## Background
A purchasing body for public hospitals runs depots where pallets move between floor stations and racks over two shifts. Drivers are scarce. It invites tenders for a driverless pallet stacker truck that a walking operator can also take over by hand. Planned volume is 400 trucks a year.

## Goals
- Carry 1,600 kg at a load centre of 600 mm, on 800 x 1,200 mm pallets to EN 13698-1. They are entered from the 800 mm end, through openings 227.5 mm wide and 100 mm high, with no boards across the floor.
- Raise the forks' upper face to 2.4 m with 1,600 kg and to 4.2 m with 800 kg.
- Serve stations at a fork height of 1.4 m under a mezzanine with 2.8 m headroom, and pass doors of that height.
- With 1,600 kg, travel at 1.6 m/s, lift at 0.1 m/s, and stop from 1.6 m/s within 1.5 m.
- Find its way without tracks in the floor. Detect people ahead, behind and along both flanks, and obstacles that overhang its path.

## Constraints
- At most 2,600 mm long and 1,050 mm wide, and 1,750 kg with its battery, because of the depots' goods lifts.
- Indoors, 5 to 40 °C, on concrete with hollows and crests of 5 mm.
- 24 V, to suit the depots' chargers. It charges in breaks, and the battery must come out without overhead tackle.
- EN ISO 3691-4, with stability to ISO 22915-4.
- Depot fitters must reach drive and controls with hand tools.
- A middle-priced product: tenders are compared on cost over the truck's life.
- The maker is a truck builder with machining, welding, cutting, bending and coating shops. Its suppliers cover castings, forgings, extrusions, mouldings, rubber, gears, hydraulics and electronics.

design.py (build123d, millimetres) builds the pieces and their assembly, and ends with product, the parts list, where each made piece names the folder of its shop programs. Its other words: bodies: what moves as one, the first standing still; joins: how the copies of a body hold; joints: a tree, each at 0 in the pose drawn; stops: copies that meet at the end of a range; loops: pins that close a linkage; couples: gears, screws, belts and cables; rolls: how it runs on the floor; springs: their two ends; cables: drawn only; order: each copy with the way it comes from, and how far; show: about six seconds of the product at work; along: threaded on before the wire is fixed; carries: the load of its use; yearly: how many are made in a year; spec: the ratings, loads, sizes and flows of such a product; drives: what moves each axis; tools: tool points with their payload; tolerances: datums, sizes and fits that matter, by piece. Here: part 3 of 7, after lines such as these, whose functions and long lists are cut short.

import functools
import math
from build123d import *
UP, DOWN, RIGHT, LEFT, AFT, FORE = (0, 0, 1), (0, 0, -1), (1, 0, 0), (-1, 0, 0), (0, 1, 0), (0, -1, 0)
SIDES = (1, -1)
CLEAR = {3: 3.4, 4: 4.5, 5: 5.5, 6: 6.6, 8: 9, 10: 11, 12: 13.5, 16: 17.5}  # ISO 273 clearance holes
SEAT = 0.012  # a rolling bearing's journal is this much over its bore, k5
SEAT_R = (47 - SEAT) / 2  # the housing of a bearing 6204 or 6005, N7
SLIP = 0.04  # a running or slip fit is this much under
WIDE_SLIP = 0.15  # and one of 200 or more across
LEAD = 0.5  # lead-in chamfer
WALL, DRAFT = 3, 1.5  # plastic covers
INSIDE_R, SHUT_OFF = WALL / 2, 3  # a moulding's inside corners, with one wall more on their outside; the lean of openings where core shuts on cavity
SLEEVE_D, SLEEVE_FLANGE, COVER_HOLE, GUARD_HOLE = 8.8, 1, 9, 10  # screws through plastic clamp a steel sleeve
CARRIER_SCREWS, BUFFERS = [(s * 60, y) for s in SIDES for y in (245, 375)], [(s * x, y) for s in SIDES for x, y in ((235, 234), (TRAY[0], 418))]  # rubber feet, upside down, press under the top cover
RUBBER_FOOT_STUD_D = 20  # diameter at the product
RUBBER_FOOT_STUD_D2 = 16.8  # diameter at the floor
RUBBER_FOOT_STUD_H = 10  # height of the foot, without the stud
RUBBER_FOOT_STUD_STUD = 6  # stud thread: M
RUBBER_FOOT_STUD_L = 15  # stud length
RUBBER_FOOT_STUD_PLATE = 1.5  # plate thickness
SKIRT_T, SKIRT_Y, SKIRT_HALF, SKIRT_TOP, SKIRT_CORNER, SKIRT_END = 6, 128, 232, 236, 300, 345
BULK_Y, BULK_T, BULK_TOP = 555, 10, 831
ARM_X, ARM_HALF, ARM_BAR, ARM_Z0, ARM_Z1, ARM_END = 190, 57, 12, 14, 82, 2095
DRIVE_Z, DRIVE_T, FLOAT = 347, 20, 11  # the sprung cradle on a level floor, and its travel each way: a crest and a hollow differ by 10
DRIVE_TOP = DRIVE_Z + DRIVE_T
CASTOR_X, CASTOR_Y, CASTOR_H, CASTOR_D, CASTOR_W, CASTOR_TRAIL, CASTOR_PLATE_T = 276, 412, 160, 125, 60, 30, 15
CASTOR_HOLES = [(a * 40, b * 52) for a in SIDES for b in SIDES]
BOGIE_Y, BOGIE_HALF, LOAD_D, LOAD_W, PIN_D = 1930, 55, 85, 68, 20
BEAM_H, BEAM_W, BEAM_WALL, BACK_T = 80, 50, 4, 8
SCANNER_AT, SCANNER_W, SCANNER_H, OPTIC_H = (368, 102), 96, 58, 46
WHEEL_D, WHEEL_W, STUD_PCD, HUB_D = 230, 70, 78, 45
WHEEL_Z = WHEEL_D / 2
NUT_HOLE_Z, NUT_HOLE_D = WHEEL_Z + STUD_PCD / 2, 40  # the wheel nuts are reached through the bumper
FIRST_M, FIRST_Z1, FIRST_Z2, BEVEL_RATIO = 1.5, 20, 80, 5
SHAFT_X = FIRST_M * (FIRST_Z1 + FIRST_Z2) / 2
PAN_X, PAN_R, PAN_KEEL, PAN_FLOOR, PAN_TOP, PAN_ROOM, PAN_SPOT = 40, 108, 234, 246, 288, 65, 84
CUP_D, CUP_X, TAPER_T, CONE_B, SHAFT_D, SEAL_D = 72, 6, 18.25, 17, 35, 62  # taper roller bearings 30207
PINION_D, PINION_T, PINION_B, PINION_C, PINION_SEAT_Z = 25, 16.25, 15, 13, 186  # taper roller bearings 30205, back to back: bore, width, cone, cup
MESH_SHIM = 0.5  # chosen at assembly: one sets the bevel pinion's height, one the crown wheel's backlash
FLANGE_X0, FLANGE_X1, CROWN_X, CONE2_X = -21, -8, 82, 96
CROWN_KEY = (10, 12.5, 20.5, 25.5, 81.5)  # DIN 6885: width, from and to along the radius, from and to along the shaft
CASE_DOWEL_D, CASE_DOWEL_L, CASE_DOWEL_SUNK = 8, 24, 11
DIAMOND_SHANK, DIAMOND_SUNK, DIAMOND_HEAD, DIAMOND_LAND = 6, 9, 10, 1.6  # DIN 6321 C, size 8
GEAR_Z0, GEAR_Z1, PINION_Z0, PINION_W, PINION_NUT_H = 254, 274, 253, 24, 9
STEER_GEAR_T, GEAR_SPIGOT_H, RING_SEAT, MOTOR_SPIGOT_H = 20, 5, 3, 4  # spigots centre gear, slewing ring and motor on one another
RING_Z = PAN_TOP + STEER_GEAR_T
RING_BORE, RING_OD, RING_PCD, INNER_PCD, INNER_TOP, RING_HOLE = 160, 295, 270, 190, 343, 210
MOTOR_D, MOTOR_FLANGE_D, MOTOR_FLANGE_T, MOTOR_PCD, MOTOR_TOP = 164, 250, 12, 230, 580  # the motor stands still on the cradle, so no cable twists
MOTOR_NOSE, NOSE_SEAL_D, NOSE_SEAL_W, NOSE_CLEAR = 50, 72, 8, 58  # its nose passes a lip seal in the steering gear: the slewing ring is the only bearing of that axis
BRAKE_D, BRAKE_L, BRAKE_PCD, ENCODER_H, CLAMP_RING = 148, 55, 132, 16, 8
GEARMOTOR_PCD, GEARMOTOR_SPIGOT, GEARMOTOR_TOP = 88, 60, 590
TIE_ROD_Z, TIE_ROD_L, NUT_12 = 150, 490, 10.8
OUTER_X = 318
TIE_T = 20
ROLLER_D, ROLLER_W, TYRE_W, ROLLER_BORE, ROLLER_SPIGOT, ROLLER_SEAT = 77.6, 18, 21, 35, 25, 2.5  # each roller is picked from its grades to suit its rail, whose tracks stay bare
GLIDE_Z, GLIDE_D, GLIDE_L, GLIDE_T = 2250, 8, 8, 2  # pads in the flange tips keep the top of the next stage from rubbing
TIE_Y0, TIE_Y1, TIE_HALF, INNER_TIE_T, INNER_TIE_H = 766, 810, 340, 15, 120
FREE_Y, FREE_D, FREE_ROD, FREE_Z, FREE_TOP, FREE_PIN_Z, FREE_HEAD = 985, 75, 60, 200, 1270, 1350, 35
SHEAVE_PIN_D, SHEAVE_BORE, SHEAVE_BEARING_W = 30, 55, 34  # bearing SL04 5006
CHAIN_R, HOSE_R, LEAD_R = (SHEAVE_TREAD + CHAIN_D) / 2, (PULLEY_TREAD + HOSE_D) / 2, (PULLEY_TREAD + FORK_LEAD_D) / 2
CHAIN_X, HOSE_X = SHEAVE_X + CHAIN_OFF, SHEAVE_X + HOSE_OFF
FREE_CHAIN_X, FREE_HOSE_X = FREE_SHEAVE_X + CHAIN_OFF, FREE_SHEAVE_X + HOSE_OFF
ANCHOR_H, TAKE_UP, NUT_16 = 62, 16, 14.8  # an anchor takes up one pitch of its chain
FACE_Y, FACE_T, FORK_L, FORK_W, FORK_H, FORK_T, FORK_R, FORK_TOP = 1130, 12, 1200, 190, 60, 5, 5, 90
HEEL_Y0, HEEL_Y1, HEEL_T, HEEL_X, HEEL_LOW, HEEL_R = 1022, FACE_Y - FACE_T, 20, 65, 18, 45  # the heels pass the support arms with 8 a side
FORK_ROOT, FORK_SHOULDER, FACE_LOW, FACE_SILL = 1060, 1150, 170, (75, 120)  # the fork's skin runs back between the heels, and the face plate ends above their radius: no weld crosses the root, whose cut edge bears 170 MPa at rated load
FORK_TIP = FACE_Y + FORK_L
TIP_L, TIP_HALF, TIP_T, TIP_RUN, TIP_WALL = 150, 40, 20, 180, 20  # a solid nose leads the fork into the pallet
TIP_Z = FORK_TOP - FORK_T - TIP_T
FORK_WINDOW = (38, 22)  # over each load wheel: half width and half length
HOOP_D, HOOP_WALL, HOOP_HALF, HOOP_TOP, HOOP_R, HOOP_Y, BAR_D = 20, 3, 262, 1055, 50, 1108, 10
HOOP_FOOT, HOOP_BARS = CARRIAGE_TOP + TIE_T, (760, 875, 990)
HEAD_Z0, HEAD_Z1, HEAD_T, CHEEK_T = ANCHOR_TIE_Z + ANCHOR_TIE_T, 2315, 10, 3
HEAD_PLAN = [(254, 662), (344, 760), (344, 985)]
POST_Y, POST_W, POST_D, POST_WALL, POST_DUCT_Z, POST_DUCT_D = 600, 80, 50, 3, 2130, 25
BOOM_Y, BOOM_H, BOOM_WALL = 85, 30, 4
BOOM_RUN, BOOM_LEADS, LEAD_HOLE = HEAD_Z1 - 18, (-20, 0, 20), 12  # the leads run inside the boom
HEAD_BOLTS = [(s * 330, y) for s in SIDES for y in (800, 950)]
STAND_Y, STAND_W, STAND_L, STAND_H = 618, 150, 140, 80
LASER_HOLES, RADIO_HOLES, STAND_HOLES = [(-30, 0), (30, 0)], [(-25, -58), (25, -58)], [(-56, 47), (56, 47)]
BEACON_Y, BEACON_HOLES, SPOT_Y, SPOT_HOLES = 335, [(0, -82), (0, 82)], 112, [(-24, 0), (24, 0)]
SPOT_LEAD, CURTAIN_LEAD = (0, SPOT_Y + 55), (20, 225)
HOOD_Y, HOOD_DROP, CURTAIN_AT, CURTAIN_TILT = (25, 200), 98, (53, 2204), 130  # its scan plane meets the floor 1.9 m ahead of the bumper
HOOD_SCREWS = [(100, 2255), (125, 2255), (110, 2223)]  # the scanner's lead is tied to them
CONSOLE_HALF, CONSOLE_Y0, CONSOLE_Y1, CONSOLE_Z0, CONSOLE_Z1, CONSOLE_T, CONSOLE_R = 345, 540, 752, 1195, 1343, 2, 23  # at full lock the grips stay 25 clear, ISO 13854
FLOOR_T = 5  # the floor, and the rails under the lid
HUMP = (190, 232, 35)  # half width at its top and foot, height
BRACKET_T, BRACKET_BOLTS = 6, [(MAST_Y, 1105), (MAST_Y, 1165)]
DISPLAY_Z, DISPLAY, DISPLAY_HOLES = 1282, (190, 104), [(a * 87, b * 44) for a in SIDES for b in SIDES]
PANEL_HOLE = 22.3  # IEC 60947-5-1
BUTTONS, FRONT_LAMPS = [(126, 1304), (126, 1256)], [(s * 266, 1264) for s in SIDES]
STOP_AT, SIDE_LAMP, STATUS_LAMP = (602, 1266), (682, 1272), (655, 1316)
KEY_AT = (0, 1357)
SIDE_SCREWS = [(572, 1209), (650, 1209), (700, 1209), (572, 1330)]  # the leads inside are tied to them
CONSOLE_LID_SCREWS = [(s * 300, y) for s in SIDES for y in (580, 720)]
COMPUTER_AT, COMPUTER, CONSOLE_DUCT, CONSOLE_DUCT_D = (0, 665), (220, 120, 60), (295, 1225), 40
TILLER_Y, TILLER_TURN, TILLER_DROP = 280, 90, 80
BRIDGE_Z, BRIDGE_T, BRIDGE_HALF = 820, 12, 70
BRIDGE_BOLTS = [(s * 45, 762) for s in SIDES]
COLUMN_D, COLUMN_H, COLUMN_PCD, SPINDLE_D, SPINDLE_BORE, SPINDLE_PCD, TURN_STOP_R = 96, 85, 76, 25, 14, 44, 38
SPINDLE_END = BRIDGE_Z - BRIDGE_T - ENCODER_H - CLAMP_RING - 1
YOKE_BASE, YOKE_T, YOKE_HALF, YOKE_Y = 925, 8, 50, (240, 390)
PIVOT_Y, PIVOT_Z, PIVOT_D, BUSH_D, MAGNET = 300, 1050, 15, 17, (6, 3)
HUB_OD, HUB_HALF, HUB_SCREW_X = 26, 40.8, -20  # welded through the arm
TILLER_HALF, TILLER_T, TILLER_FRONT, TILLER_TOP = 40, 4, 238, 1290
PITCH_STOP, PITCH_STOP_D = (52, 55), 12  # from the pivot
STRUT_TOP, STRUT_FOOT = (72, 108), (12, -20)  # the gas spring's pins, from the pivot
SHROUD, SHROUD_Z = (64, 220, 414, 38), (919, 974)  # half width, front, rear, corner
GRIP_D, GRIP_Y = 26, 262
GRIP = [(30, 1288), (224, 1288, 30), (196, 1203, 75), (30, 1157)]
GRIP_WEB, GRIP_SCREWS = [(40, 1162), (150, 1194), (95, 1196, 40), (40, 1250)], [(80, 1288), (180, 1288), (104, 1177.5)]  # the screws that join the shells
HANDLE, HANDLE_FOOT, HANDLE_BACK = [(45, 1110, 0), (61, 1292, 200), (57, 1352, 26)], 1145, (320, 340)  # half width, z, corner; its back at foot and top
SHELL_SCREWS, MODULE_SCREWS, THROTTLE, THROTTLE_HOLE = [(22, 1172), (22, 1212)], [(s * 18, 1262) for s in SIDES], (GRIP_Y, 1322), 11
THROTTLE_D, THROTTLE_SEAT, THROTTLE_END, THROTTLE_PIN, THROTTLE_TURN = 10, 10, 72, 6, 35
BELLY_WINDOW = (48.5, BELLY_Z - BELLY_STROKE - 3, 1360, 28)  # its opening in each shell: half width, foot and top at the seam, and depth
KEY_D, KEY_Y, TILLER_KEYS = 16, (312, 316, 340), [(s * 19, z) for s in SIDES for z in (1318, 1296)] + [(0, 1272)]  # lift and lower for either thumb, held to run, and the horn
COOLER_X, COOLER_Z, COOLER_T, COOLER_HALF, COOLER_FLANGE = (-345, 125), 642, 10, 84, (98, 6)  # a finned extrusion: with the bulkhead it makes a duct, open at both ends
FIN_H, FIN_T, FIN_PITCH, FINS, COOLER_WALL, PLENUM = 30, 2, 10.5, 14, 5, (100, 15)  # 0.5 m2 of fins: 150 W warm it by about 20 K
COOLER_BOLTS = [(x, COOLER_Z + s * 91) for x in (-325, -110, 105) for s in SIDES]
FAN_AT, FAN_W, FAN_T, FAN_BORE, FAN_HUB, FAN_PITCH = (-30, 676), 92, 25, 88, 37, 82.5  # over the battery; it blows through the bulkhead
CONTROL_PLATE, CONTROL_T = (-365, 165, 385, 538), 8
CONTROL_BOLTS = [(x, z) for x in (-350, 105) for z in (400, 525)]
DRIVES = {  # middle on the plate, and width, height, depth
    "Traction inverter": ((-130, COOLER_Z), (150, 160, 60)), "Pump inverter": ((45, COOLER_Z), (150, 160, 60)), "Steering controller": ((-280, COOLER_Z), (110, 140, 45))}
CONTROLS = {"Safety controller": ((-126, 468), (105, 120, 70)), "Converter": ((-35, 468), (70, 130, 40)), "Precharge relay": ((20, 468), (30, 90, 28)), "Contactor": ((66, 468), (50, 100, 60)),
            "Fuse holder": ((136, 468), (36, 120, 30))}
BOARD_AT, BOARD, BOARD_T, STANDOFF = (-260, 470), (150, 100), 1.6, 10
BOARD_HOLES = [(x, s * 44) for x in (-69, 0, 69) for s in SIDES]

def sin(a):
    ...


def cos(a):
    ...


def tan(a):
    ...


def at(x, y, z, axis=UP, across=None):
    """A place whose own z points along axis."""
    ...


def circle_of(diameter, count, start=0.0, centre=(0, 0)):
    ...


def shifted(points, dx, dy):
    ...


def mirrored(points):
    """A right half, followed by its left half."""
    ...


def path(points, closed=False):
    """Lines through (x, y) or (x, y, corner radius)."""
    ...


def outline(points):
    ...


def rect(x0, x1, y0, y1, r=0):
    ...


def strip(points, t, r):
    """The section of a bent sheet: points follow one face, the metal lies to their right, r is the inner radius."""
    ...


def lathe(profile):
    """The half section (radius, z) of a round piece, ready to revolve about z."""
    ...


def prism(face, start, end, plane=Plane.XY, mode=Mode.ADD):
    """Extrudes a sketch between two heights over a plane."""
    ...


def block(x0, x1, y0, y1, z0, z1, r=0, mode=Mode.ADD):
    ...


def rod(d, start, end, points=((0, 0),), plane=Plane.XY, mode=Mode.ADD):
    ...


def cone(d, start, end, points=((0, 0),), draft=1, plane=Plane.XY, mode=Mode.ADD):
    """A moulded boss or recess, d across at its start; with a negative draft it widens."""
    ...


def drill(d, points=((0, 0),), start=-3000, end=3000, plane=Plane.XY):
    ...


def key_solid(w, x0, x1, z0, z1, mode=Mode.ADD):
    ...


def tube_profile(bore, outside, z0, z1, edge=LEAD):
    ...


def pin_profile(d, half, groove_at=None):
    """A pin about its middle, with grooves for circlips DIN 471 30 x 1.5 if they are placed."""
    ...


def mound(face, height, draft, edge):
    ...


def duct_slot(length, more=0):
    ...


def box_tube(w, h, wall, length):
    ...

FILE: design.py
def make_anchor_plate():
    half = ARM_X - HEEL_X - HEEL_T
    with BuildPart() as plate:
        extrude(outline(mirrored([(half, HEEL_Y1), (half, 1010, 8), (58, 1010, 4), (58, 1052, 8)])), TIE_T)
        drill(CLEAR[16], [(s * FREE_CHAIN_X, FREE_Y + CHAIN_R) for s in SIDES])
    return plate.part


def make_fork():
    half, low, root, flange = FORK_W / 2, FORK_TOP - FORK_H, FORK_TIP - TIP_L, FORK_SHOULDER + 2 * HEEL_T
    a, b = FORK_WINDOW
    with BuildPart() as fork:
        prism(strip([(-half, low), (-half, FORK_TOP), (half, FORK_TOP), (half, low)], FORK_T, FORK_R), -FORK_TIP, -FORK_ROOT, Plane.XZ)
        prism(outline(mirrored([(HEEL_X, FORK_ROOT, 5), (HEEL_X, flange, HEEL_T - 2), (half + 1, flange), (half + 1, root), (half - 15, root), (TIP_HALF - 8, FORK_TIP - 5, 20)])), 0, 100, mode=Mode.INTERSECT)
        prism(outline([(root - TIP_RUN, low), (root + 1, low), (root + 1, TIP_Z), (root, TIP_Z)]), -100, 100, Plane.YZ, Mode.SUBTRACT)
        for s in SIDES:  # the load wheels stand up into these windows
            block(-a, a, BOGIE_Y + s * BOGIE_HALF - b, BOGIE_Y + s * BOGIE_HALF + b, 0, 100, 8, Mode.SUBTRACT)
    return fork.part


def make_fork_nose():
    """Tapers out to the fork's full width, so that no shoulder meets a pallet's block; the tip sensor lies in its slot."""
    root = FORK_TIP - TIP_L
    with BuildPart() as nose:
        extrude(outline(mirrored([(FORK_W / 2, root), (TIP_HALF, FORK_TIP, 25)])), TIP_T)
        block(-16, 16, root - 20, FORK_TIP - TIP_WALL, 0, TIP_T, 4, Mode.SUBTRACT)
        drill(12, [(0, TIP_T / 2)], plane=Plane.XZ)
    return nose.part


def make_backrest_hoop():
    line = Plane.XZ * path([(-HOOP_HALF, HOOP_FOOT), (-HOOP_HALF, HOOP_TOP, HOOP_R), (HOOP_HALF, HOOP_TOP, HOOP_R), (HOOP_HALF, HOOP_FOOT)])
    with BuildPart() as hoop:
        with BuildSketch(Plane.XY.offset(HOOP_FOOT)):
            with Locations((-HOOP_HALF, 0)):
                Circle(HOOP_D / 2)
                Circle(HOOP_D / 2 - HOOP_WALL, mode=Mode.SUBTRACT)
        sweep(path=line)
    return hoop.part


def make_backrest_bar():
    with BuildPart() as bar:
        rod(BAR_D, -HOOP_HALF - 6, HOOP_HALF + 6)
    return bar.part


# ================================================================ sensor head
def make_head_frame():
    """One above, one below; the stages rise through the opening."""
    with BuildPart() as plate:
        extrude(outline(mirrored([(POST_W / 2 + 5, POST_Y), (*HEAD_PLAN[0], 5), (*HEAD_PLAN[1], 8), HEAD_PLAN[2], (OUTER_X + 3, HEAD_PLAN[2][1]), (OUTER_X + 3, TIE_Y0 + 2, 6),
                                  (HOSE_X + 45, TIE_Y0 + 2, 20), (HOSE_X + 20, TIE_Y0 - 8, 20)])), HEAD_T)
        drill(8, HEAD_BOLTS)
        drill(36, [(0, POST_Y + POST_D / 2 + 2)])
        drill(6, shifted(STAND_HOLES, 0, STAND_Y))
    return plate.part


def make_head_cheek():
    with BuildPart() as cheek:
        extrude(strip(HEAD_PLAN[::-1], CHEEK_T, 5), HEAD_Z1 - HEAD_Z0 - 2 * HEAD_T)
    return cheek.part


def make_head_post():
    length = HEAD_Z1 - HEAD_Z0 - 2 * HEAD_T
    with BuildPart() as post:
        add(box_tube(POST_W, POST_D, POST_WALL, length))
        drill(LEAD_HOLE, [(x, BOOM_RUN - HEAD_Z0 - HEAD_T) for x in BOOM_LEADS], 0, POST_D, Plane.XZ)
        drill(POST_DUCT_D, [(0, POST_DUCT_Z - HEAD_Z0 - HEAD_T)], plane=Plane.YZ)
    return post.part


def make_boom():
    """Its own z runs forward from the post, its y upward."""
    top = Plane((0, 0, 0), x_dir=RIGHT, z_dir=AFT)
    along = lambda points: [(x, y - POST_Y) for x, y in points]
    with BuildPart() as boom:
        add(box_tube(POST_W, BOOM_H, BOOM_WALL, POST_Y - BOOM_Y))
        drill(4, along(shifted(BEACON_HOLES, 0, BEACON_Y) + shifted(SPOT_HOLES, 0, SPOT_Y)), 0, BOOM_H, top)
        drill(LEAD_HOLE, along([(0, BEACON_Y), SPOT_LEAD]), 0, BOOM_H, top)
        drill(LEAD_HOLE, along([CURTAIN_LEAD]), -BOOM_H, 0, top)
    return boom.part


def make_boom_gusset():
    low = HEAD_Z1 - BOOM_H
    with BuildPart() as plate:
        extrude(outline([(385, low), (385, low - 12), (POST_Y - 15, low - 150), (POST_Y, low - 150), (POST_Y, low)]), 6)
    return plate.part


def make_laser_stand():
    """A C-shaped bracket, its feet turned inward; the radio lies under it."""
    half, t = STAND_W / 2, 3
    with BuildPart() as stand:
        prism(strip([(half - 30, 0), (half, 0), (half, STAND_H), (-half, STAND_H), (-half, 0), (30 - half, 0)][::-1], t, t), -STAND_L / 2, STAND_L / 2, Plane.XZ)
        drill(CLEAR[6], STAND_HOLES, -1, 10)
        drill(11, STAND_HOLES, 10, 100)  # for the driver
        drill(CLEAR[5], LASER_HOLES, 10, 100)
        drill(CLEAR[4], RADIO_HOLES, 10, 100)
    return stand.part


def curtain_place():
    return at(0, *CURTAIN_AT, (0, sin(CURTAIN_TILT), cos(CURTAIN_TILT)))


CURTAIN_HOLES = [(-22, -12), (6, -12)]


def make_scanner_hood():
    half, top = SCANNER_W / 2 + 3, HEAD_Z1 - BOOM_H
    with BuildPart() as hood:
        prism(strip([(-half, top - HOOD_DROP), (-half, top), (half, top), (half, top - HOOD_DROP)], 3, 3), -HOOD_Y[1], -HOOD_Y[0], Plane.XZ)
        prism(outline([(HOOD_Y[0], top + 1), (HOOD_Y[0], top - HOOD_DROP, 15), (HOOD_Y[1] - 15, top - HOOD_DROP, 15), (HOOD_Y[1], top - 50, 20), (HOOD_Y[1], top + 1)]), -60, 60, Plane.YZ, Mode.INTERSECT)
        drill(CLEAR[5], CURTAIN_HOLES, plane=Plane(curtain_place() * Plane.YZ.location))
        drill(CLEAR[5], HOOD_SCREWS, plane=Plane.YZ)
    return hood.part


# ================================================================ console
def hump(z):
    top, foot, height = HUMP
    return [(foot, z), (top, z + height), (-top, z + height), (-foot, z)]


def hump_outline(half, z0):
    """A wall whose top edge fits under the lid's bends."""
    (a, b, c, d), r = hump(CONSOLE_Z1), 6
    return outline([(-half, z0), (half, z0), (half, CONSOLE_Z1), (*a, r + CONSOLE_T), (*b, r), (*c, r), (*d, r + CONSOLE_T), (-half, CONSOLE_Z1)])


def make_console_shell():
    half, front = CONSOLE_HALF, Plane.XZ.offset(-CONSOLE_Y0)
    with BuildPart() as shell:
        prism(strip([(half, CONSOLE_Y1), (half, CONSOLE_Y0), (-half, CONSOLE_Y0), (-half, CONSOLE_Y1)], CONSOLE_T, CONSOLE_R), CONSOLE_Z0, 1400)
        prism(hump_outline(half + 1, CONSOLE_Z0), -800, -500, Plane.XZ, Mode.INTERSECT)
        prism(rect(-78, 78, DISPLAY_Z - 42, DISPLAY_Z + 42, 4), -10, 10, front, Mode.SUBTRACT)
        drill(CLEAR[4], shifted(DISPLAY_HOLES, 0, DISPLAY_Z), -10, 10, front)
        drill(PANEL_HOLE, [*BUTTONS, *FRONT_LAMPS, KEY_AT], -10, 10, front)
        drill(PANEL_HOLE, [STOP_AT, SIDE_LAMP, STATUS_LAMP], plane=Plane.YZ)
        drill(CLEAR[5], SIDE_SCREWS, plane=Plane.YZ)
    return shell.part


def make_console_back():
    with BuildPart() as plate:
        extrude(hump_outline(CONSOLE_HALF - CONSOLE_T, CONSOLE_Z0), CONSOLE_T)
        drill(CONSOLE_DUCT_D, mirrored([CONSOLE_DUCT]))
    return plate.part


def make_console_floor():
    half = CONSOLE_HALF - CONSOLE_T
    with BuildPart() as plate:
        extrude(outline(mirrored([(half, CONSOLE_Y0 + CONSOLE_T, CONSOLE_R), (half, CONSOLE_Y1 - CONSOLE_T)])), FLOOR_T)
        drill(5, shifted(unit_holes(COMPUTER), *COMPUTER_AT))
    return plate.part


def make_console_rail():
    with BuildPart() as plate:
        block(-12, 12, CONSOLE_Y0 + CONSOLE_T, CONSOLE_Y1 - CONSOLE_T, 0, FLOOR_T)
        drill(5, [(0, y) for x, y in CONSOLE_LID_SCREWS if x > 0])
    return plate.part


def make_console_lid():
    half = CONSOLE_HALF
    with BuildPart() as lid:
        prism(strip([(half, CONSOLE_Z1), *hump(CONSOLE_Z1), (-half, CONSOLE_Z1)], CONSOLE_T, 6), -CONSOLE_Y1, -CONSOLE_Y0, Plane.XZ)
        prism(outline(mirrored([(half, CONSOLE_Y0, CONSOLE_R + CONSOLE_T), (half, CONSOLE_Y1)])), 1300, 1400, mode=Mode.INTERSECT)
        drill(CLEAR[5], CONSOLE_LID_SCREWS)
    return lid.part


def make_console_bracket():
    with BuildPart() as plate:
        extrude(outline([(580, CONSOLE_Z0), (580, CONSOLE_Z0 - 15, 5), (740, CONSOLE_Z0 - 25, 90), (775, 1075, 15), (995, 1075, 10), (995, CONSOLE_Z0, 10)]), BRACKET_T)
        drill(CLEAR[10], BRACKET_BOLTS)
    return plate.part


# ================================================================ tiller
COLUMN_SCREWS, SPINDLE_SCREWS = circle_of(COLUMN_PCD, 4, 45), circle_of(SPINDLE_PCD, 4, 45)
TURN_STOPS = [(TURN_STOP_R * cos(a), TURN_STOP_R * sin(a)) for a in (90 + s * (TILLER_TURN + 2 * math.degrees(math.asin(4 / TURN_STOP_R))) for s in SIDES)]

TURN_SENSOR_HOLES, SHROUD_SCREWS, PITCH_SENSOR_HOLES = [(0, -36), (0, 36)], [(s * 14, 250) for s in SIDES], [(PIVOT_Y, PIVOT_Z + s * 19) for s in SIDES]


def from_pivot(p):
    return PIVOT_Y + p[0], PIVOT_Z + p[1]


def make_tiller_bridge():
    with BuildPart() as bridge:
        prism(strip([(TILLER_Y - 55, BRIDGE_Z), (BULK_Y, BRIDGE_Z), (BULK_Y, 745)], BRIDGE_T, 26), -BRIDGE_HALF, BRIDGE_HALF, Plane.YZ)
        drill(10, BRIDGE_BOLTS, plane=Plane.XZ)
        drill(40, [(0, TILLER_Y)])
        drill(CLEAR[8], shifted(COLUMN_SCREWS, 0, TILLER_Y))
        drill(4, shifted(TURN_SENSOR_HOLES, 0, TILLER_Y))
        drill(6, CARRIER_SCREWS)
    return bridge.part


def make_tiller_column():
    """Holds two bearings 6005."""
    r, h = COLUMN_D / 2, COLUMN_H
    with BuildPart() as column:
        revolve(lathe([(SEAT_R + LEAD, 0), (r - 1, 0), (r, 1), (r, h - 1), (r - 1, h), (SEAT_R + LEAD, h), (SEAT_R, h - LEAD), (SEAT_R, h - 12), (20.5, h - 12), (20.5, 12), (SEAT_R, 12), (SEAT_R, LEAD)]))
        drill(8, COLUMN_SCREWS, 0, 22)
        drill(8, TURN_STOPS, h - 12, h)
    return column.part


def make_tiller_spindle():
    r, bore, seat = (SPINDLE_D + SEAT) / 2, SPINDLE_BORE / 2, BRIDGE_Z + COLUMN_H
    with BuildPart() as spindle:
        revolve(lathe([(bore, SPINDLE_END), (r - LEAD, SPINDLE_END), (r, SPINDLE_END + 1), (r, BRIDGE_Z - 1.3), (11.95, BRIDGE_Z - 1.3), (11.95, BRIDGE_Z), (r, BRIDGE_Z), (r, seat), (15.5, seat), (15.5, seat + 3),
                       (29, seat + 3), (30, seat + 4), (30, YOKE_BASE - LEAD), (30 - LEAD, YOKE_BASE), (bore, YOKE_BASE)]))
        drill(6, SPINDLE_SCREWS, seat, YOKE_BASE)
    return spindle.part


def make_yoke_base():
    with BuildPart() as base:
        block(YOKE_T - YOKE_HALF, YOKE_HALF - YOKE_T, *YOKE_Y, 0, YOKE_T)
        drill(SPINDLE_BORE + 2.5, [(0, TILLER_Y)])
        drill(CLEAR[6], shifted(SPINDLE_SCREWS, 0, TILLER_Y))
        drill(8, [(0, TILLER_Y + TURN_STOP_R)])
        drill(5, SHROUD_SCREWS)
    return base.part


def make_yoke_cheek():
    top, (front, rear) = from_pivot(STRUT_TOP), YOKE_Y
    with BuildPart() as cheek:
        extrude(outline([(front, YOKE_BASE), (front, 962, 10), (268, 1000, 30), (268, 1082, 26), (335, 1110, 30), (top[0] - 14, top[1] + 15, 12), (top[0] + 16, top[1] + 15, 12), (rear, 985, 60), (rear, YOKE_BASE)]), YOKE_T)
        drill(BUSH_D, [(PIVOT_Y, PIVOT_Z)])
        drill(PITCH_STOP_D, [from_pivot(PITCH_STOP)])
        drill(8, [top])
        drill(4, PITCH_SENSOR_HOLES)
    return cheek.part


@functools.cache
def make_right_arm_half():
    """The tiller's arm is two halves, welded down the front. Its rear edges meet the stop pins when it is upright, its tails when it is down."""
    r = PITCH_STOP_D / 2
    edge = PITCH_STOP[0] - r
    tail = -PITCH_STOP[0] * sin(TILLER_DROP) + PITCH_STOP[1] * cos(TILLER_DROP) - r
    side = [(-70, -28), (-44, -28), (-30, -62, 20), (72, -62, 4), (72, tail), (edge, tail, 6), (edge, 72, 15), (2, 95, 20), (2, TILLER_TOP - PIVOT_Z, 5), (-70, TILLER_TOP - PIVOT_Z)]
    with BuildPart() as arm:
        prism(strip([(TILLER_HALF, 380), (TILLER_HALF, TILLER_FRONT), (0, TILLER_FRONT)], TILLER_T, TILLER_T), 980, TILLER_TOP)
        prism(outline([(*from_pivot(p), *p[2:]) for p in side]), -50, 50, Plane.YZ, Mode.INTERSECT)
        drill(HUB_OD + 0.2, [(PIVOT_Y, PIVOT_Z)], plane=Plane.YZ)
        drill(8, [from_pivot(STRUT_FOOT)], plane=Plane.YZ)
        drill(4, SHELL_SCREWS, -250, -230, Plane.XZ)
        drill(CLEAR[4], MODULE_SCREWS, -250, -230, Plane.XZ)
    return arm.part


def make_left_arm_half():
    with BuildPart() as arm:
        add(mirror(make_right_arm_half(), Plane.YZ, mode=Mode.PRIVATE))
    return arm.part


def make_tiller_hub():
    with BuildPart() as hub:
        revolve(lathe(tube_profile(PIVOT_D, HUB_OD, -HUB_HALF, HUB_HALF)))
        drill(5, [(0, HUB_SCREW_X)], 0, HUB_OD, Plane.YZ)
    return hub.part


def make_pivot_pin():
    """Turns with the arm; the pitch sensor reads the magnet in its end."""
    with BuildPart() as pin:
        revolve(lathe(pin_profile(PIVOT_D - SLIP, YOKE_HALF)))
        drill(MAGNET[0] + 0.1, start=YOKE_HALF - MAGNET[1], end=YOKE_HALF)
    return pin.part


def shroud_skin(wall):
    (half, y0, y1, corner), (z0, z1) = SHROUD, SHROUD_Z
    return Pos(0, 0, z0) * mound(rect(wall - half, half - wall, y0 + wall, y1 - wall, corner - wall), z1 - z0 - wall, DRAFT, 12 - wall)


def shroud_body():
    with BuildPart() as body:
        add(shroud_skin(0))
        cone(10.5, YOKE_BASE + YOKE_T + WALL, 1000, SHROUD_SCREWS, -1, mode=Mode.SUBTRACT)
    return body.part


def make_tiller_shroud():
    """Closes the turret round the foot of the yoke."""
    under_roof, slot = Plane.XY.offset(SHROUD_Z[1] - 15), YOKE_HALF - YOKE_T / 2
    with BuildPart() as room:
        add(shroud_skin(WALL))
        cone(15.4, YOKE_BASE + YOKE_T, 1000, SHROUD_SCREWS, -1, mode=Mode.SUBTRACT)
        fillet(room.edges(Select.NEW), INSIDE_R)
    with BuildPart() as shroud:
        add(shroud_body())
        add(room.part, mode=Mode.SUBTRACT)
        openings = [rect(s * slot - 4.8, s * slot + 4.8, YOKE_Y[0] - 1, YOKE_Y[1] + 1, 1) for s in SIDES] + [rect(-14, 30, TILLER_Y - 12, TILLER_Y + 62, 13)]
        for opening in openings:  # for the yoke's cheeks and the leads
            extrude(under_roof * opening, 20, taper=1, mode=Mode.SUBTRACT)
        drill(CLEAR[5], SHROUD_SCREWS, YOKE_BASE, SHROUD_Z[1])
    return shroud.part


def handle_plane(side):
    """The seam of the tiller's head, looking into its front (1) or its back (-1) shell."""
    return Plane((0, GRIP_Y, 0), x_dir=(side, 0, 0), z_dir=(0, -side, 0))


def off_seam(edges):
    return [edge for edge in edges if abs((edge @ 0.5).Y - GRIP_Y) > 0.01]


def handle_skin(side, wall):
    """One shell's half of the head and of both loop grips; on the outside a web fills the lower inner corner of each grip."""
    seam, (y0, y1) = handle_plane(side), HANDLE_BACK
    face = Plane((0, TILLER_FRONT - WALL, 0), z_dir=FORE) if side > 0 else Plane((0, y0, HANDLE_FOOT), z_dir=(0, HANDLE[-1][1] - HANDLE_FOOT, y0 - y1))
    with BuildPart() as head:
        extrude(seam * outline(mirrored([(x - wall, z - wall * (z > HANDLE_FOOT), r and r - wall) for x, z, r in HANDLE])), 100, taper=DRAFT)
        split(bisect_by=face.offset(-wall), keep=Keep.BOTTOM)
        fillet(head.faces().sort_by(Axis.Y)[0 if side > 0 else -1].edges(), (11 if side > 0 else 14) - wall)
    with BuildPart() as grips:
        for s in SIDES:
            line = seam * path([(s * p[0], *p[1:]) for p in GRIP])
            sweep(Plane(seam.from_local_coords((s * GRIP[0][0], GRIP[0][1])), x_dir=UP, z_dir=RIGHT) * Face(Wire.make_circle(GRIP_D / 2 - wall)), line)
        split(bisect_by=seam, keep=Keep.TOP)
    with BuildPart() as webs:
        for s in SIDES:
            extrude(seam * outline([(s * p[0], *p[1:]) for p in GRIP_WEB]), WALL, taper=5)
    with BuildPart() as skin:
        if wall:
            add([grips.part, head.part])
        else:
            add([grips.part, head.part, webs.part])
            fillet(off_seam(skin.edges(Select.NEW)), INSIDE_R)
    return skin.part


@functools.cache
def handle_body(side):
    """The outside; the back shell is counterbored for the screws."""
    seam = handle_plane(side)
    with BuildPart() as body:
        add(handle_skin(side, 0))
        split(bisect_by=Plane((0, GRIP_Y, HANDLE_FOOT), z_dir=(0, side * sin(SHUT_OFF), cos(SHUT_OFF))))  # open round the arm
        if side < 0:
            cone(7.2, WALL, 20, mirrored(GRIP_SCREWS), -1, seam, Mode.SUBTRACT)
    return body.part


def belly_window(side):
    """The opening for the anti-crush button."""
    half, foot, top, depth = BELLY_WINDOW
    with BuildPart() as window:
        extrude(handle_plane(side) * rect(-half, half, foot, top), depth, taper=SHUT_OFF)
    return window.part


def handle_shell(side):
    seam = handle_plane(side)
    with BuildPart() as room:
        add(handle_skin(side, WALL))
        cone(8 if side > 0 else 11.6, 0, 14, mirrored(GRIP_SCREWS), -1, seam, Mode.SUBTRACT)
        fillet(off_seam(room.edges(Select.NEW)), INSIDE_R)
    with BuildPart() as shell:
        add(handle_body(side))
        add(room.part, mode=Mode.SUBTRACT)
        add(belly_window(side), mode=Mode.SUBTRACT)
        drill(THROTTLE_HOLE, [THROTTLE], plane=Plane.YZ)
    return shell.part


def make_handle_front():
    with BuildPart() as shell:
        add(handle_shell(1))
        drill(2.8, mirrored(GRIP_SCREWS), 0, 11, handle_plane(1))
        drill(CLEAR[4], mirrored(SHELL_SCREWS), 0, 40, handle_plane(1))
        drill(10, MODULE_SCREWS, 0, 40, handle_plane(1))
    return shell.part


def make_handle_back():
    with BuildPart() as shell:
        add(handle_shell(-1))
        drill(3.9, mirrored(GRIP_SCREWS), 0, WALL, handle_plane(-1))
        cone(KEY_D + 2, KEY_Y[1] - GRIP_Y, KEY_Y[2] - GRIP_Y, TILLER_KEYS, 1, handle_plane(-1), Mode.SUBTRACT)
    return shell.part


def butterfly_body():
    with BuildPart() as wing:
        prism(outline([(-22, 0), (22, 0), (20, 36, 9), (-20, 36, 9)]), -3, 3, Plane.XZ)
        prism(outline([(-2.25, 0), (2.25, 0), (1.7, 37), (-1.7, 37)]), -30, 30, Plane.YZ, Mode.INTERSECT)
        cone(30, 0, WALL)
        cone(16, 0, THROTTLE_SEAT + 5)
    return wing.part


def make_butterfly():
    """The throttle wing, worked by the thumb."""
    with BuildPart() as wing:
        add(butterfly_body())
        drill(THROTTLE_D, start=0, end=THROTTLE_SEAT)
        with Locations((0, 0, THROTTLE_SEAT + 1.5)):
            Cone(THROTTLE_D / 2, 0, 3, mode=Mode.SUBTRACT)
        drill(2, [(0, THROTTLE_PIN)], plane=Plane.XZ)
    return wing.part


# ================================================================ controls
def unit_holes(size):
    """A controller's fixing holes, in the rim of its base."""
    w, h, _ = size
    return [(a * (w / 2 - 10), b * (h / 2 - 7)) for a in SIDES for b in SIDES] if w > 120 else [(0, b * (h / 2 - 7)) for b in SIDES]


DRIVE_SCREWS, CONTROL_SCREWS = ([p for middle, size in units.values() for p in shifted(unit_holes(size), *middle)] for units in (DRIVES, CONTROLS))


def cooler_section():
    """Up the bulkhead, and out from it."""
    (reach, t), inside = COOLER_FLANGE, COOLER_HALF - COOLER_WALL
    comb = [((k + 0.5) * FIN_PITCH + dx * FIN_T / 2, z) for k in range(FINS // 2) for dx, z in ((-1, FIN_H), (-1, 0), (1, 0), (1, FIN_H))]
    return mirrored([*comb, (inside, FIN_H), (inside, 0), (reach, 0), (reach, t), (COOLER_HALF, t), (COOLER_HALF, FIN_H + COOLER_T)])


def make_cooling_plate():
    """In front of the fan its fins are cut down, so that the air spreads over all of them."""
    (length, depth), inside = PLENUM, COOLER_HALF - COOLER_WALL
    with BuildPart() as plate:
        prism(Pos(COOLER_Z, 0) * outline(cooler_section()), *COOLER_X, Plane.YZ)
        block(FAN_AT[0] - length / 2, FAN_AT[0] + length / 2, COOLER_Z - inside, COOLER_Z + inside, 0, depth, mode=Mode.SUBTRACT)
        drill(CLEAR[6], COOLER_BOLTS)
        drill(5, DRIVE_SCREWS)
    return plate.part


def make_control_plate():
    with BuildPart() as plate:
        block(*CONTROL_PLATE, 0, CONTROL_T, 8)
        drill(CLEAR[8], CONTROL_BOLTS)
        drill(5, CONTROL_SCREWS)
        drill(3, shifted(BOARD_HOLES, *BOARD_AT))
    return plate.part


def make_distribution_board():
    with BuildPart() as board:
        block(-BOARD[0] / 2, BOARD[0] / 2, -BOARD[1] / 2, BOARD[1] / 2, 0, BOARD_T)
        drill(3.2, BOARD_HOLES)
    return board.part


# ================================================================ standard parts
CAP_HEADS = {3: (5.5, 2.5), 4: (7, 3), 5: (8.5, 4), 6: (10, 5), 8: (13, 6), 10: (16, 8), 12: (18, 10), 16: (24, 14)}  # ISO 4762: head, key
BUTTON_HEADS = {4: (7.6, 2.5), 5: (9.5, 3), 6: (10.5, 4), 8: (14, 5), 10: (17.5, 6)}  # ISO 7380
NUTS = {4: (7, 3.2), 5: (8, 4.7), 12: (18, NUT_12), 16: (24, NUT_16)}  # ISO 4032: across flats, height


def hexagon(across_flats):
    return outline(circle_of(across_flats / cos(30), 6))


@functools.cache
def make_fastener(name):
    """A screw, nut, stud or dowel, by its standard's name."""
    kind, size = name.split()
    d, length = (*map(float, size.strip("M").split("x")), 0)[:2]
    with BuildPart() as part:
        if kind == "ISO4032":
            extrude(hexagon(NUTS[d][0]), NUTS[d][1])
            drill(d)
        elif kind == "ISO2338":
            revolve(lathe([(0, 0), (0.4 * d, 0), (d / 2, 0.1 * d), (d / 2, length - 0.1 * d), (0.4 * d, length), (0, length)]))
        else:
            rod(d, -length, 0)
        if kind == "ISO4762":
            revolve(lathe([(0, 0), (CAP_HEADS[d][0] / 2, 0), (CAP_HEADS[d][0] / 2, 0.9 * d), (CAP_HEADS[d][0] / 2 - 0.1 * d, d), (0, d)]))
            prism(hexagon(CAP_HEADS[d][1]), 0.45 * d, d, mode=Mode.SUBTRACT)
        elif kind == "ISO7380":
            r = BUTTON_HEADS[d][0] / 2
            revolve(lathe([(0, 0), (r, 0), (r, 0.1 * d), (0.8 * r, 0.36 * d), (0.45 * r, 0.55 * d), (0, 0.55 * d)]))
            prism(hexagon(BUTTON_HEADS[d][1]), 0.2 * d, d, mode=Mode.SUBTRACT)
        elif kind == "ISO10642":
            revolve(lathe([(0, 0), (0, -0.62 * d), (d / 2, -0.62 * d), (1.12 * d, 0)]))
            prism(hexagon(BUTTON_HEADS[d][1]), -0.4 * d, 0, mode=Mode.SUBTRACT)
        elif kind == "ISO4026":
            prism(hexagon(d / 2), -d / 2, 0, mode=Mode.SUBTRACT)
        elif kind == "TAPPING":
            revolve(lathe([(0, 0), (0.95 * d, 0), (0.95 * d, 0.48 * d), (0.63 * d, 0.83 * d), (0, 0.83 * d)]))
    return part.part


def make_ring(bore, outside, width):
    """A bearing's ring, a shim, a washer, a sleeve or a seal."""
    with BuildPart() as ring:
        rod(outside, 0, width)
        drill(bore)
    return ring.part


def make_grommet(hole, wall):
    """It lines a hole in a wall that lies from z = 0 up, and is pushed in from above."""
    bore, neck = hole / 2 - (3 if hole > 25 else 2), hole / 2
    lip, barb = 2 * neck - bore, neck + (min(3, bore / 4) if hole > LEAD_HOLE else 0.5)
    with BuildPart() as grommet:
        revolve(lathe([(bore, -2, 1), (neck - 0.5, -2), (barb, -0.5), (barb, 0), (neck, 0), (neck, wall), (lip, wall), (lip, wall + 2, 1), (bore, wall + 2, 1)]))
    return grommet.part


def make_edging(length, wall):
    """It lines a slot in a wall that lies from z = 0 up."""
    with BuildPart() as edging:
        extrude(duct_slot(length), wall)
        for z in (-2, wall):
            prism(duct_slot(length, 2), z, z + 2)
        prism(duct_slot(length, -2), -2, wall + 2, mode=Mode.SUBTRACT)
    return edging.part


def make_blanking_plug():
    r, grip = NUT_HOLE_D / 2, BACK_T + SKIRT_T
    with BuildPart() as plug:
        revolve(lathe([(0, 0), (r - 3, 0), (r - 3, -grip - 3), (r - 1, -grip - 3), (r + 1.5, -grip), (r, -grip), (r, 0), (r + 4, 0), (r + 4, 2, 1.5), (0, 2)]))
    return plug.part


def make_rubber_foot_stud_stud():
    with BuildPart() as stud:
        with Locations((0, 0, RUBBER_FOOT_STUD_L / 2)):
            Cylinder(RUBBER_FOOT_STUD_STUD / 2, RUBBER_FOOT_STUD_L)
        chamfer(stud.edges().group_by(Axis.Z)[-1], RUBBER_FOOT_STUD_STUD * 0.1)
        with Locations((0, 0, -RUBBER_FOOT_STUD_PLATE / 2)):
            Cylinder(RUBBER_FOOT_STUD_D / 2 - 1, RUBBER_FOOT_STUD_PLATE)
    return stud.part


def make_rubber_foot_stud_foot():
    with BuildPart() as foot:
        with Locations((0, 0, -RUBBER_FOOT_STUD_H / 2)):
            Cone(RUBBER_FOOT_STUD_D2 / 2, RUBBER_FOOT_STUD_D / 2, RUBBER_FOOT_STUD_H)
        fillet(foot.edges().group_by(Axis.Z)[0], 0.06 * RUBBER_FOOT_STUD_D)
        with Locations((0, 0, -RUBBER_FOOT_STUD_PLATE / 2)):
            Cylinder(RUBBER_FOOT_STUD_D / 2 - 1, RUBBER_FOOT_STUD_PLATE, mode=Mode.SUBTRACT)  # rubber reaches round the plate's edge
    return foot.part


def make_screw_sleeve(length):
    with BuildPart() as sleeve:
        rod(SLEEVE_D, -length, 0)
        rod(15, 0, SLEEVE_FLANGE)
        drill(6.4)
    return sleeve.part


def make_shoulder_screw():
    """ISO 7379; its shoulder seats on z = 0."""
    with BuildPart() as screw:
        revolve(lathe([(0, -16), (5, -16), (5, 0), (6, 0), (6, 16), (9, 16), (9, 24), (8, 25), (0, 25)]))
        prism(hexagon(6), 20, 25, mode=Mode.SUBTRACT)
    return screw.part


def make_diamond_pin():
    """Its round shank (n6) is pressed in; of its head (g6) only two lands bear, on the x axis, across the line to the round dowel."""
    shank, r, land = (DIAMOND_SHANK + SEAT) / 2, CASE_DOWEL_D / 2 - 0.005, DIAMOND_LAND / 2
    with BuildPart() as pin:
        revolve(lathe([(0, -DIAMOND_SUNK), (shank - 0.3, -DIAMOND_SUNK), (shank, 1 - DIAMOND_SUNK), (shank, 0), (r, 0),
                       (r, DIAMOND_HEAD - 2), (r - 2 * tan(15), DIAMOND_HEAD), (0, DIAMOND_HEAD)]), Axis.Z)
        for s in SIDES:
            prism(outline(mirrored([(0, s * (land + r * tan(30))), (r, s * land), (r, s * 2 * r)])), 0, DIAMOND_HEAD, mode=Mode.SUBTRACT)
    return pin.part


def make_circlip(groove, t, lug, back, hole, wide, gap):
    """DIN 471, sprung into its groove."""
    inner, across = groove / 2, (gap + wide) / 2
    with BuildPart() as ring:
        with BuildSketch() as flat:
            with Locations((0, 0.2 * back)):
                Circle(inner + 0.8 * back)
            with Locations((-across, -0.6 * inner), (across, -0.6 * inner)):
                Rectangle(wide, inner + lug, align=(Align.CENTER, Align.MAX))
            Circle(inner + lug, mode=Mode.INTERSECT)
            Circle(inner, mode=Mode.SUBTRACT)
            Rectangle(gap, inner + 2 * lug, align=(Align.CENTER, Align.MAX), mode=Mode.SUBTRACT)
            fillet(flat.vertices(), 0.15 * back)
            down = math.sqrt((inner + lug - hole) ** 2 - across**2)
            with Locations((-across, -down), (across, -down)):
                Circle(hole / 2, mode=Mode.SUBTRACT)  # for the pliers
        extrude(amount=t)
    return ring.part


CIRCLIPS = {14: (13.4, 1, 3.5, 2.1, 1.7, 3.4, 3.3), 25: (23.9, 1.2, 4.4, 3, 2, 4, 4.2), 30: (28.6, 1.5, 5, 3.5, 2, 4, 4.2)}


def make_shaft_seal(d, outside, w):
    """DIN 3760 type A; the open side with the spring faces the oil at +z."""
    r, h = d / 2, (outside - d) / 2
    ring = [(0.93, 0), (1, 0.1), (1, 0.9), (0.93, 1), (0.76, 1), (0.72, 0.95), (0.72, 0.28)]
    lip = [(0.3, 0.28), (0.25, 0.42), (0.3, 0.56), (0.3, 0.76), (0.36, 0.8), (0.36, 0.88), (0.3, 0.95), (0.23, 0.95), (0, 0.72), (0.205, 0.28), (0.22, 0)]
    with BuildPart() as seal:
        revolve(lathe([(r + a * h, b * w) for a, b in ring] + [(r + a * w, b * w) for a, b in lip]))
        with Locations((0, 0, 0.66 * w)):
            Torus(r + 0.34 * w, 0.07 * w)  # garter spring
    return seal.part


KEYS = {  # width, from and to along the radius, from and to along the shaft
    "Crown key": CROWN_KEY, "Gear key": (8, 8.5, 15.5, 250.5, 272.5), "Motor key": (5, 4, 9, 256, 274), "Brake key": (6, 6.5, 12.5, 583, 603), "Steering key": (6, 6.5, 12.5, 289, 307)}


def make_key(name):
    with BuildPart() as key:
        key_solid(*KEYS[name])
    return key.part


def make_taper_cup():
    with BuildPart() as cup:
        revolve(lathe([(29, 0), (CUP_D / 2, 0), (CUP_D / 2, 15), (32.75, 15)]))
    return cup.part


def make_taper_cone():
    with BuildPart() as cone:
        revolve(lathe([(SHAFT_D / 2, TAPER_T - CONE_B), (29.25, TAPER_T - CONE_B), (33, 16.25), (25, TAPER_T), (SHAFT_D / 2, TAPER_T)]))
    return cone.part


def make_pinion_cup():
    """Like its cone, it is drawn from the cup's back."""
    with BuildPart() as cup:
        revolve(lathe([(20.5, 0), (26, 0), (26, PINION_C), (23.75, PINION_C)]))
    return cup.part


def make_pinion_cone():
    with BuildPart() as cone:
        revolve(lathe([(PINION_D / 2, PINION_T - PINION_B), (20.75, PINION_T - PINION_B), (23.7, PINION_C), (18, PINION_T), (PINION_D / 2, PINION_T)]))
    return cone.part


def make_pinion_nut():
    with BuildPart() as nut:
        revolve(lathe([(PINION_D / 2, 0), (16.5, 0), (19, 1.5), (19, PINION_NUT_H - 2), (16.5, PINION_NUT_H), (PINION_D / 2, PINION_NUT_H)]))
        with PolarLocations(19, 4):
            Box(4, 5, 3 * PINION_NUT_H, mode=Mode.SUBTRACT)
    return nut.part


def make_glide_pad():
    with BuildPart() as pad:
        rod(GLIDE_D + 0.16, -GLIDE_L, 0)
        rod(14, 0, GLIDE_T)
    return pad.part


def make_roller_inner():
    with BuildPart() as ring:
        revolve(lathe([(ROLLER_BORE / 2, 0), (23, 0), (23, 5), (26, 5), (26, 13), (23, 13), (23, ROLLER_W), (ROLLER_BORE / 2, ROLLER_W)]))
    return ring.part


def make_roller_tyre():
    z0, z1 = (ROLLER_W - TYRE_W) / 2, (ROLLER_W + TYRE_W) / 2
    with BuildPart() as ring:
        revolve(lathe([(23.1, z0), (ROLLER_D / 2, z0, 1), (ROLLER_D / 2, z1, 1), (23.1, z1), (23.1, 13.05), (26.05, 13.05), (26.05, 4.95), (23.1, 4.95)]))
    return ring.part


def make_sheave_inner():
    with BuildPart() as ring:
        rod(43, 0, SHEAVE_BEARING_W)
        rod(50, 4, SHEAVE_BEARING_W - 4)  # both rows of rollers
        drill(SHEAVE_PIN_D)
    return ring.part


def make_sheave_outer():
    with BuildPart() as ring:
        rod(SHEAVE_BORE, 0, SHEAVE_BEARING_W)
        drill(50.1, start=3.95, end=SHEAVE_BEARING_W - 3.95)
        drill(43.2)
    return ring.part


def make_o_ring():
    with BuildPart() as ring:
        Torus(66.5, 1.5)
    return ring.part


def make_oil_plug():
    with BuildPart() as plug:
        rod(10, -8, 0)
        rod(14, 0, 3)
        prism(hexagon(5), -3, 3, mode=Mode.SUBTRACT)
    return plug.part


def make_breather():
    """The valve under its cap lets air out, and no oil."""
    with BuildPart() as plug:
        rod(10, -8, 0)
        rod(14, 0, 6)
        prism(hexagon(12), 6, 11)
        rod(11, 11, 16)
        drill(4, start=-8, end=13)
        drill(2, [(0, 12.5)], plane=Plane.YZ)
    return plug.part


def make_pivot_bush():
    with BuildPart() as bush:
        rod(BUSH_D, -YOKE_T, 0)
        rod(23, 0, 1)
        drill(PIVOT_D + 0.02)
    return bush.part


def make_pivot_magnet():
    """Magnetised across its diameter."""
    with BuildPart() as magnet:
        rod(MAGNET[0], 0, MAGNET[1])
    return magnet.part


def make_board_standoff():
    with BuildPart() as post:
        extrude(hexagon(5.5), STANDOFF)
        rod(3, -6, 0)
        drill(3, start=3, end=STANDOFF)
    return post.part


# ================================================================ bought wheels and drives
def make_load_wheel():
    half = LOAD_W / 2
    with BuildPart() as wheel:
        revolve(lathe([(SEAT_R, -half), (LOAD_D / 2, -half, 3), (LOAD_D / 2, half, 3), (SEAT_R, half), (SEAT_R, half - 14), (20.5, half - 14), (20.5, 14 - half), (SEAT_R, 14 - half)]))
    return wheel.part


def make_castor_top():
    with BuildPart() as plate:
        block(-52, 52, -63, 63, -6, 0, 10)
        rod(40, -14, -6)
        rod(60, -20, -14)
        drill(CLEAR[8], CASTOR_HOLES)
    return plate.part


def make_castor_fork():
    axle, leg = (CASTOR_TRAIL, CASTOR_D / 2 - CASTOR_H), CASTOR_W / 2 + 5
    with BuildPart() as fork:
        rod(2 * leg + 24, -27, -6.2)
        for s in SIDES:
            prism(outline([(-26, -20), (26, -20), (axle[0] + 16, axle[1] - 18, 14), (axle[0] - 16, axle[1] - 18, 14)]), s * leg - 3, s * leg + 3, Plane.YZ)
        rod(20, -leg - 7, leg + 7, [axle], Plane.YZ)
        drill(40.1, start=-14, end=0)
        drill(60.1, start=-20.1, end=-13.9)
    return fork.part


def make_castor_wheel():
    half = CASTOR_W / 2
    side = [(10.05, half + 1.8), (22, half + 1.8), (26, 12), (46, 12), (50, half), (CASTOR_D / 2, half, 6)]
    with BuildPart() as wheel:
        revolve(lathe([(p[0], -p[1], *p[2:]) for p in side] + side[::-1]))
    return wheel.part


def make_drive_tyre():
    with BuildPart() as tyre:
        revolve(lathe([(98, -WHEEL_W / 2), (WHEEL_Z, -WHEEL_W / 2, 6), (WHEEL_Z, WHEEL_W / 2, 6), (98, WHEEL_W / 2)]))
    return tyre.part


def make_drive_rim():
    half = WHEEL_W / 2
    with BuildPart() as rim:
        revolve(lathe([(HUB_D / 2, -half), (98, -half), (98, half), (90, half), (88, FLANGE_X0, 8), (HUB_D / 2, FLANGE_X0)]))
        drill(13, circle_of(STUD_PCD, 5))
    return rim.part


def make_crown_wheel():
    """Drawn to its pitch cone."""
    face, back = lambda r: (r, SHAFT_X - r / BEVEL_RATIO - 0.3), CUP_X + TAPER_T + MESH_SHIM
    with BuildPart() as wheel:
        revolve(lathe([(SHAFT_D / 2, back), (26, back), (26, 44), (63, 48), face(63), face(45), (43, 58), (26, 58), (26, CROWN_X), (SHAFT_D / 2, CROWN_X)]))
        block(0, 20.8, -5, 5, 0, CROWN_X, mode=Mode.SUBTRACT)
    return wheel.part


def make_bevel_pinion():
    cone, shoulder, end = lambda r: (r / BEVEL_RATIO, WHEEL_Z + r), PINION_SEAT_Z - MESH_SHIM, GEAR_Z1 + PINION_NUT_H + 2
    with BuildPart() as pinion:
        revolve(lathe([(0, WHEEL_Z + 45), cone(45), cone(63), (12, 180), (15.5, 181), (15.5, shoulder), (PINION_D / 2, shoulder), (PINION_D / 2, end), (0, end)]))
        key_solid(*KEYS["Gear key"], Mode.SUBTRACT)
    return pinion.part


def make_slewing_outer():
    r, top = (RING_OD - WIDE_SLIP) / 2, DRIVE_Z + RING_SEAT
    with BuildPart() as ring:
        revolve(lathe([(116, RING_Z + 4), (r, RING_Z + 4), (r, top - 1), (r - 1, top), (116, top), (116, 337), (123, 330), (116, 323)]))
        drill(10, circle_of(RING_PCD, 8, 22.5))
    return ring.part


def make_slewing_inner():
    with BuildPart() as ring:
        revolve(lathe([(RING_BORE / 2, RING_Z + 1), (RING_BORE / 2 + 1, RING_Z), (115.9, RING_Z), (115.9, 323), (122.9, 330), (115.9, 337), (115.9, INNER_TOP), (RING_BORE / 2, INNER_TOP)]))
        drill(CLEAR[10], circle_of(INNER_PCD, 8, 22.5))
    return ring.part


BRAKE_SCREWS, ENCODER_SCREWS, BRAKE_TOP = circle_of(BRAKE_PCD, 3, 30), [(-38, 0), (38, 0)], MOTOR_TOP + BRAKE_L


def make_motor_stator():
    r, flange, nose = MOTOR_D / 2, DRIVE_TOP + MOTOR_FLANGE_T, MOTOR_NOSE / 2
    spigot, low = (RING_HOLE - WIDE_SLIP) / 2, DRIVE_TOP - MOTOR_SPIGOT_H
    ribs = [p for z in range(385, 545, 20) for p in ((r, z), (r - 6, z + 2), (r - 6, z + 10), (r, z + 12))]
    with BuildPart() as motor:
        revolve(lathe([(17.5, 292), (nose - 1.5, 292), (nose, 296), (nose, RING_Z + 10), (28, RING_Z + 10), (28, 340), (75, 345), (75, low), (spigot - 1, low), (spigot, low + 1), (spigot, DRIVE_TOP),
                       (MOTOR_FLANGE_D / 2, DRIVE_TOP), (MOTOR_FLANGE_D / 2, flange), (r, flange), *ribs, (r, MOTOR_TOP), (10.05, MOTOR_TOP), (10.05, 540.2), (45.3, 540.2), (45.3, 389.8), (10.05, 389.8), (10.05, 299), (17.5, 299)]))
        block(-24, 24, 70, 108, 490, 570, 4)  # terminal box
        drill(CLEAR[8], circle_of(MOTOR_PCD, 4, 45), DRIVE_TOP, flange)
        drill(6, BRAKE_SCREWS, MOTOR_TOP - 14, MOTOR_TOP)
    return motor.part


def make_motor_rotor():
    with BuildPart() as rotor:
        revolve(lathe([(0, 249), (7, 249), (7, PINION_Z0 - 1.1), (6.7, PINION_Z0 - 1.1), (6.7, PINION_Z0), (7, PINION_Z0), (7, PINION_Z0 + PINION_W), (10, PINION_Z0 + PINION_W),
                       (10, 390), (45, 390), (45, 540), (10, 540), (10, BRAKE_TOP + ENCODER_H + CLAMP_RING + 1), (0, BRAKE_TOP + ENCODER_H + CLAMP_RING + 1)]))
        key_solid(*KEYS["Motor key"], Mode.SUBTRACT)
        key_solid(*KEYS["Brake key"], Mode.SUBTRACT)
    return rotor.part


def make_brake_body():
    with BuildPart() as brake:
        rod(BRAKE_D, MOTOR_TOP + 10.2, BRAKE_TOP)
        rod(11, MOTOR_TOP, MOTOR_TOP + 11, BRAKE_SCREWS)
        drill(48)
        drill(6.4, BRAKE_SCREWS)
        drill(4, ENCODER_SCREWS, BRAKE_TOP - 10, BRAKE_TOP)
    return brake.part


def make_brake_disc():
    with BuildPart() as disc:
        rod(116, MOTOR_TOP + 0.1, MOTOR_TOP + 10.1)
        rod(42, MOTOR_TOP + 1, MOTOR_TOP + 25)
        drill(20)
        block(0, 12.8, -3, 3, MOTOR_TOP, BRAKE_TOP, mode=Mode.SUBTRACT)
    return disc.part


def make_encoder_case(bore, holes):
    """A hollow-shaft sensor's case, with two ears."""
    with BuildPart() as case:
        rod(56, 0, ENCODER_H)
        reach = max(max(p) for p in holes) + 6
        block(*((-reach, reach, -7, 7) if holes[0][0] else (-7, 7, -reach, reach)), 0, 3, 6)
        drill(bore + 4.2)
        drill(bore + 12.2, start=3.9, end=ENCODER_H - 3.9)
        drill(CLEAR[4], holes)
    return case.part


SET_SCREW_Z = ENCODER_H + CLAMP_RING / 2

def make_encoder_hub(bore):
    """It slips over its shaft, and a set screw in its ring takes it along."""
    with BuildPart() as hub:
        rod(bore + 12, 4, ENCODER_H - 4)
        rod(bore + 4, 4, ENCODER_H + CLAMP_RING)
        rod(bore + 12, ENCODER_H + 0.5, ENCODER_H + CLAMP_RING)
        drill(bore + 0.06)
        drill(4, [(0, SET_SCREW_Z)], 0, bore, Plane.YZ)
    return hub.part


def make_gearmotor_case():
    with BuildPart() as case:
        revolve(lathe([(12.55, 351), ((GEARMOTOR_SPIGOT - SLIP) / 2, 351), ((GEARMOTOR_SPIGOT - SLIP) / 2, DRIVE_TOP), (52, DRIVE_TOP), (52, DRIVE_TOP + 10), (36, DRIVE_TOP + 10), (36, 445), (33, 447), (33, 452),
                       (36, 454), (36, 560), (30, 562), (30, GEARMOTOR_TOP, 5), (0, GEARMOTOR_TOP), (0, 400.1), (20.1, 400.1), (20.1, 389.9), (12.55, 389.9)]))
        drill(CLEAR[8], circle_of(GEARMOTOR_PCD, 4, 45))
    return case.part


STEER_PINION_Z = PAN_TOP - 2
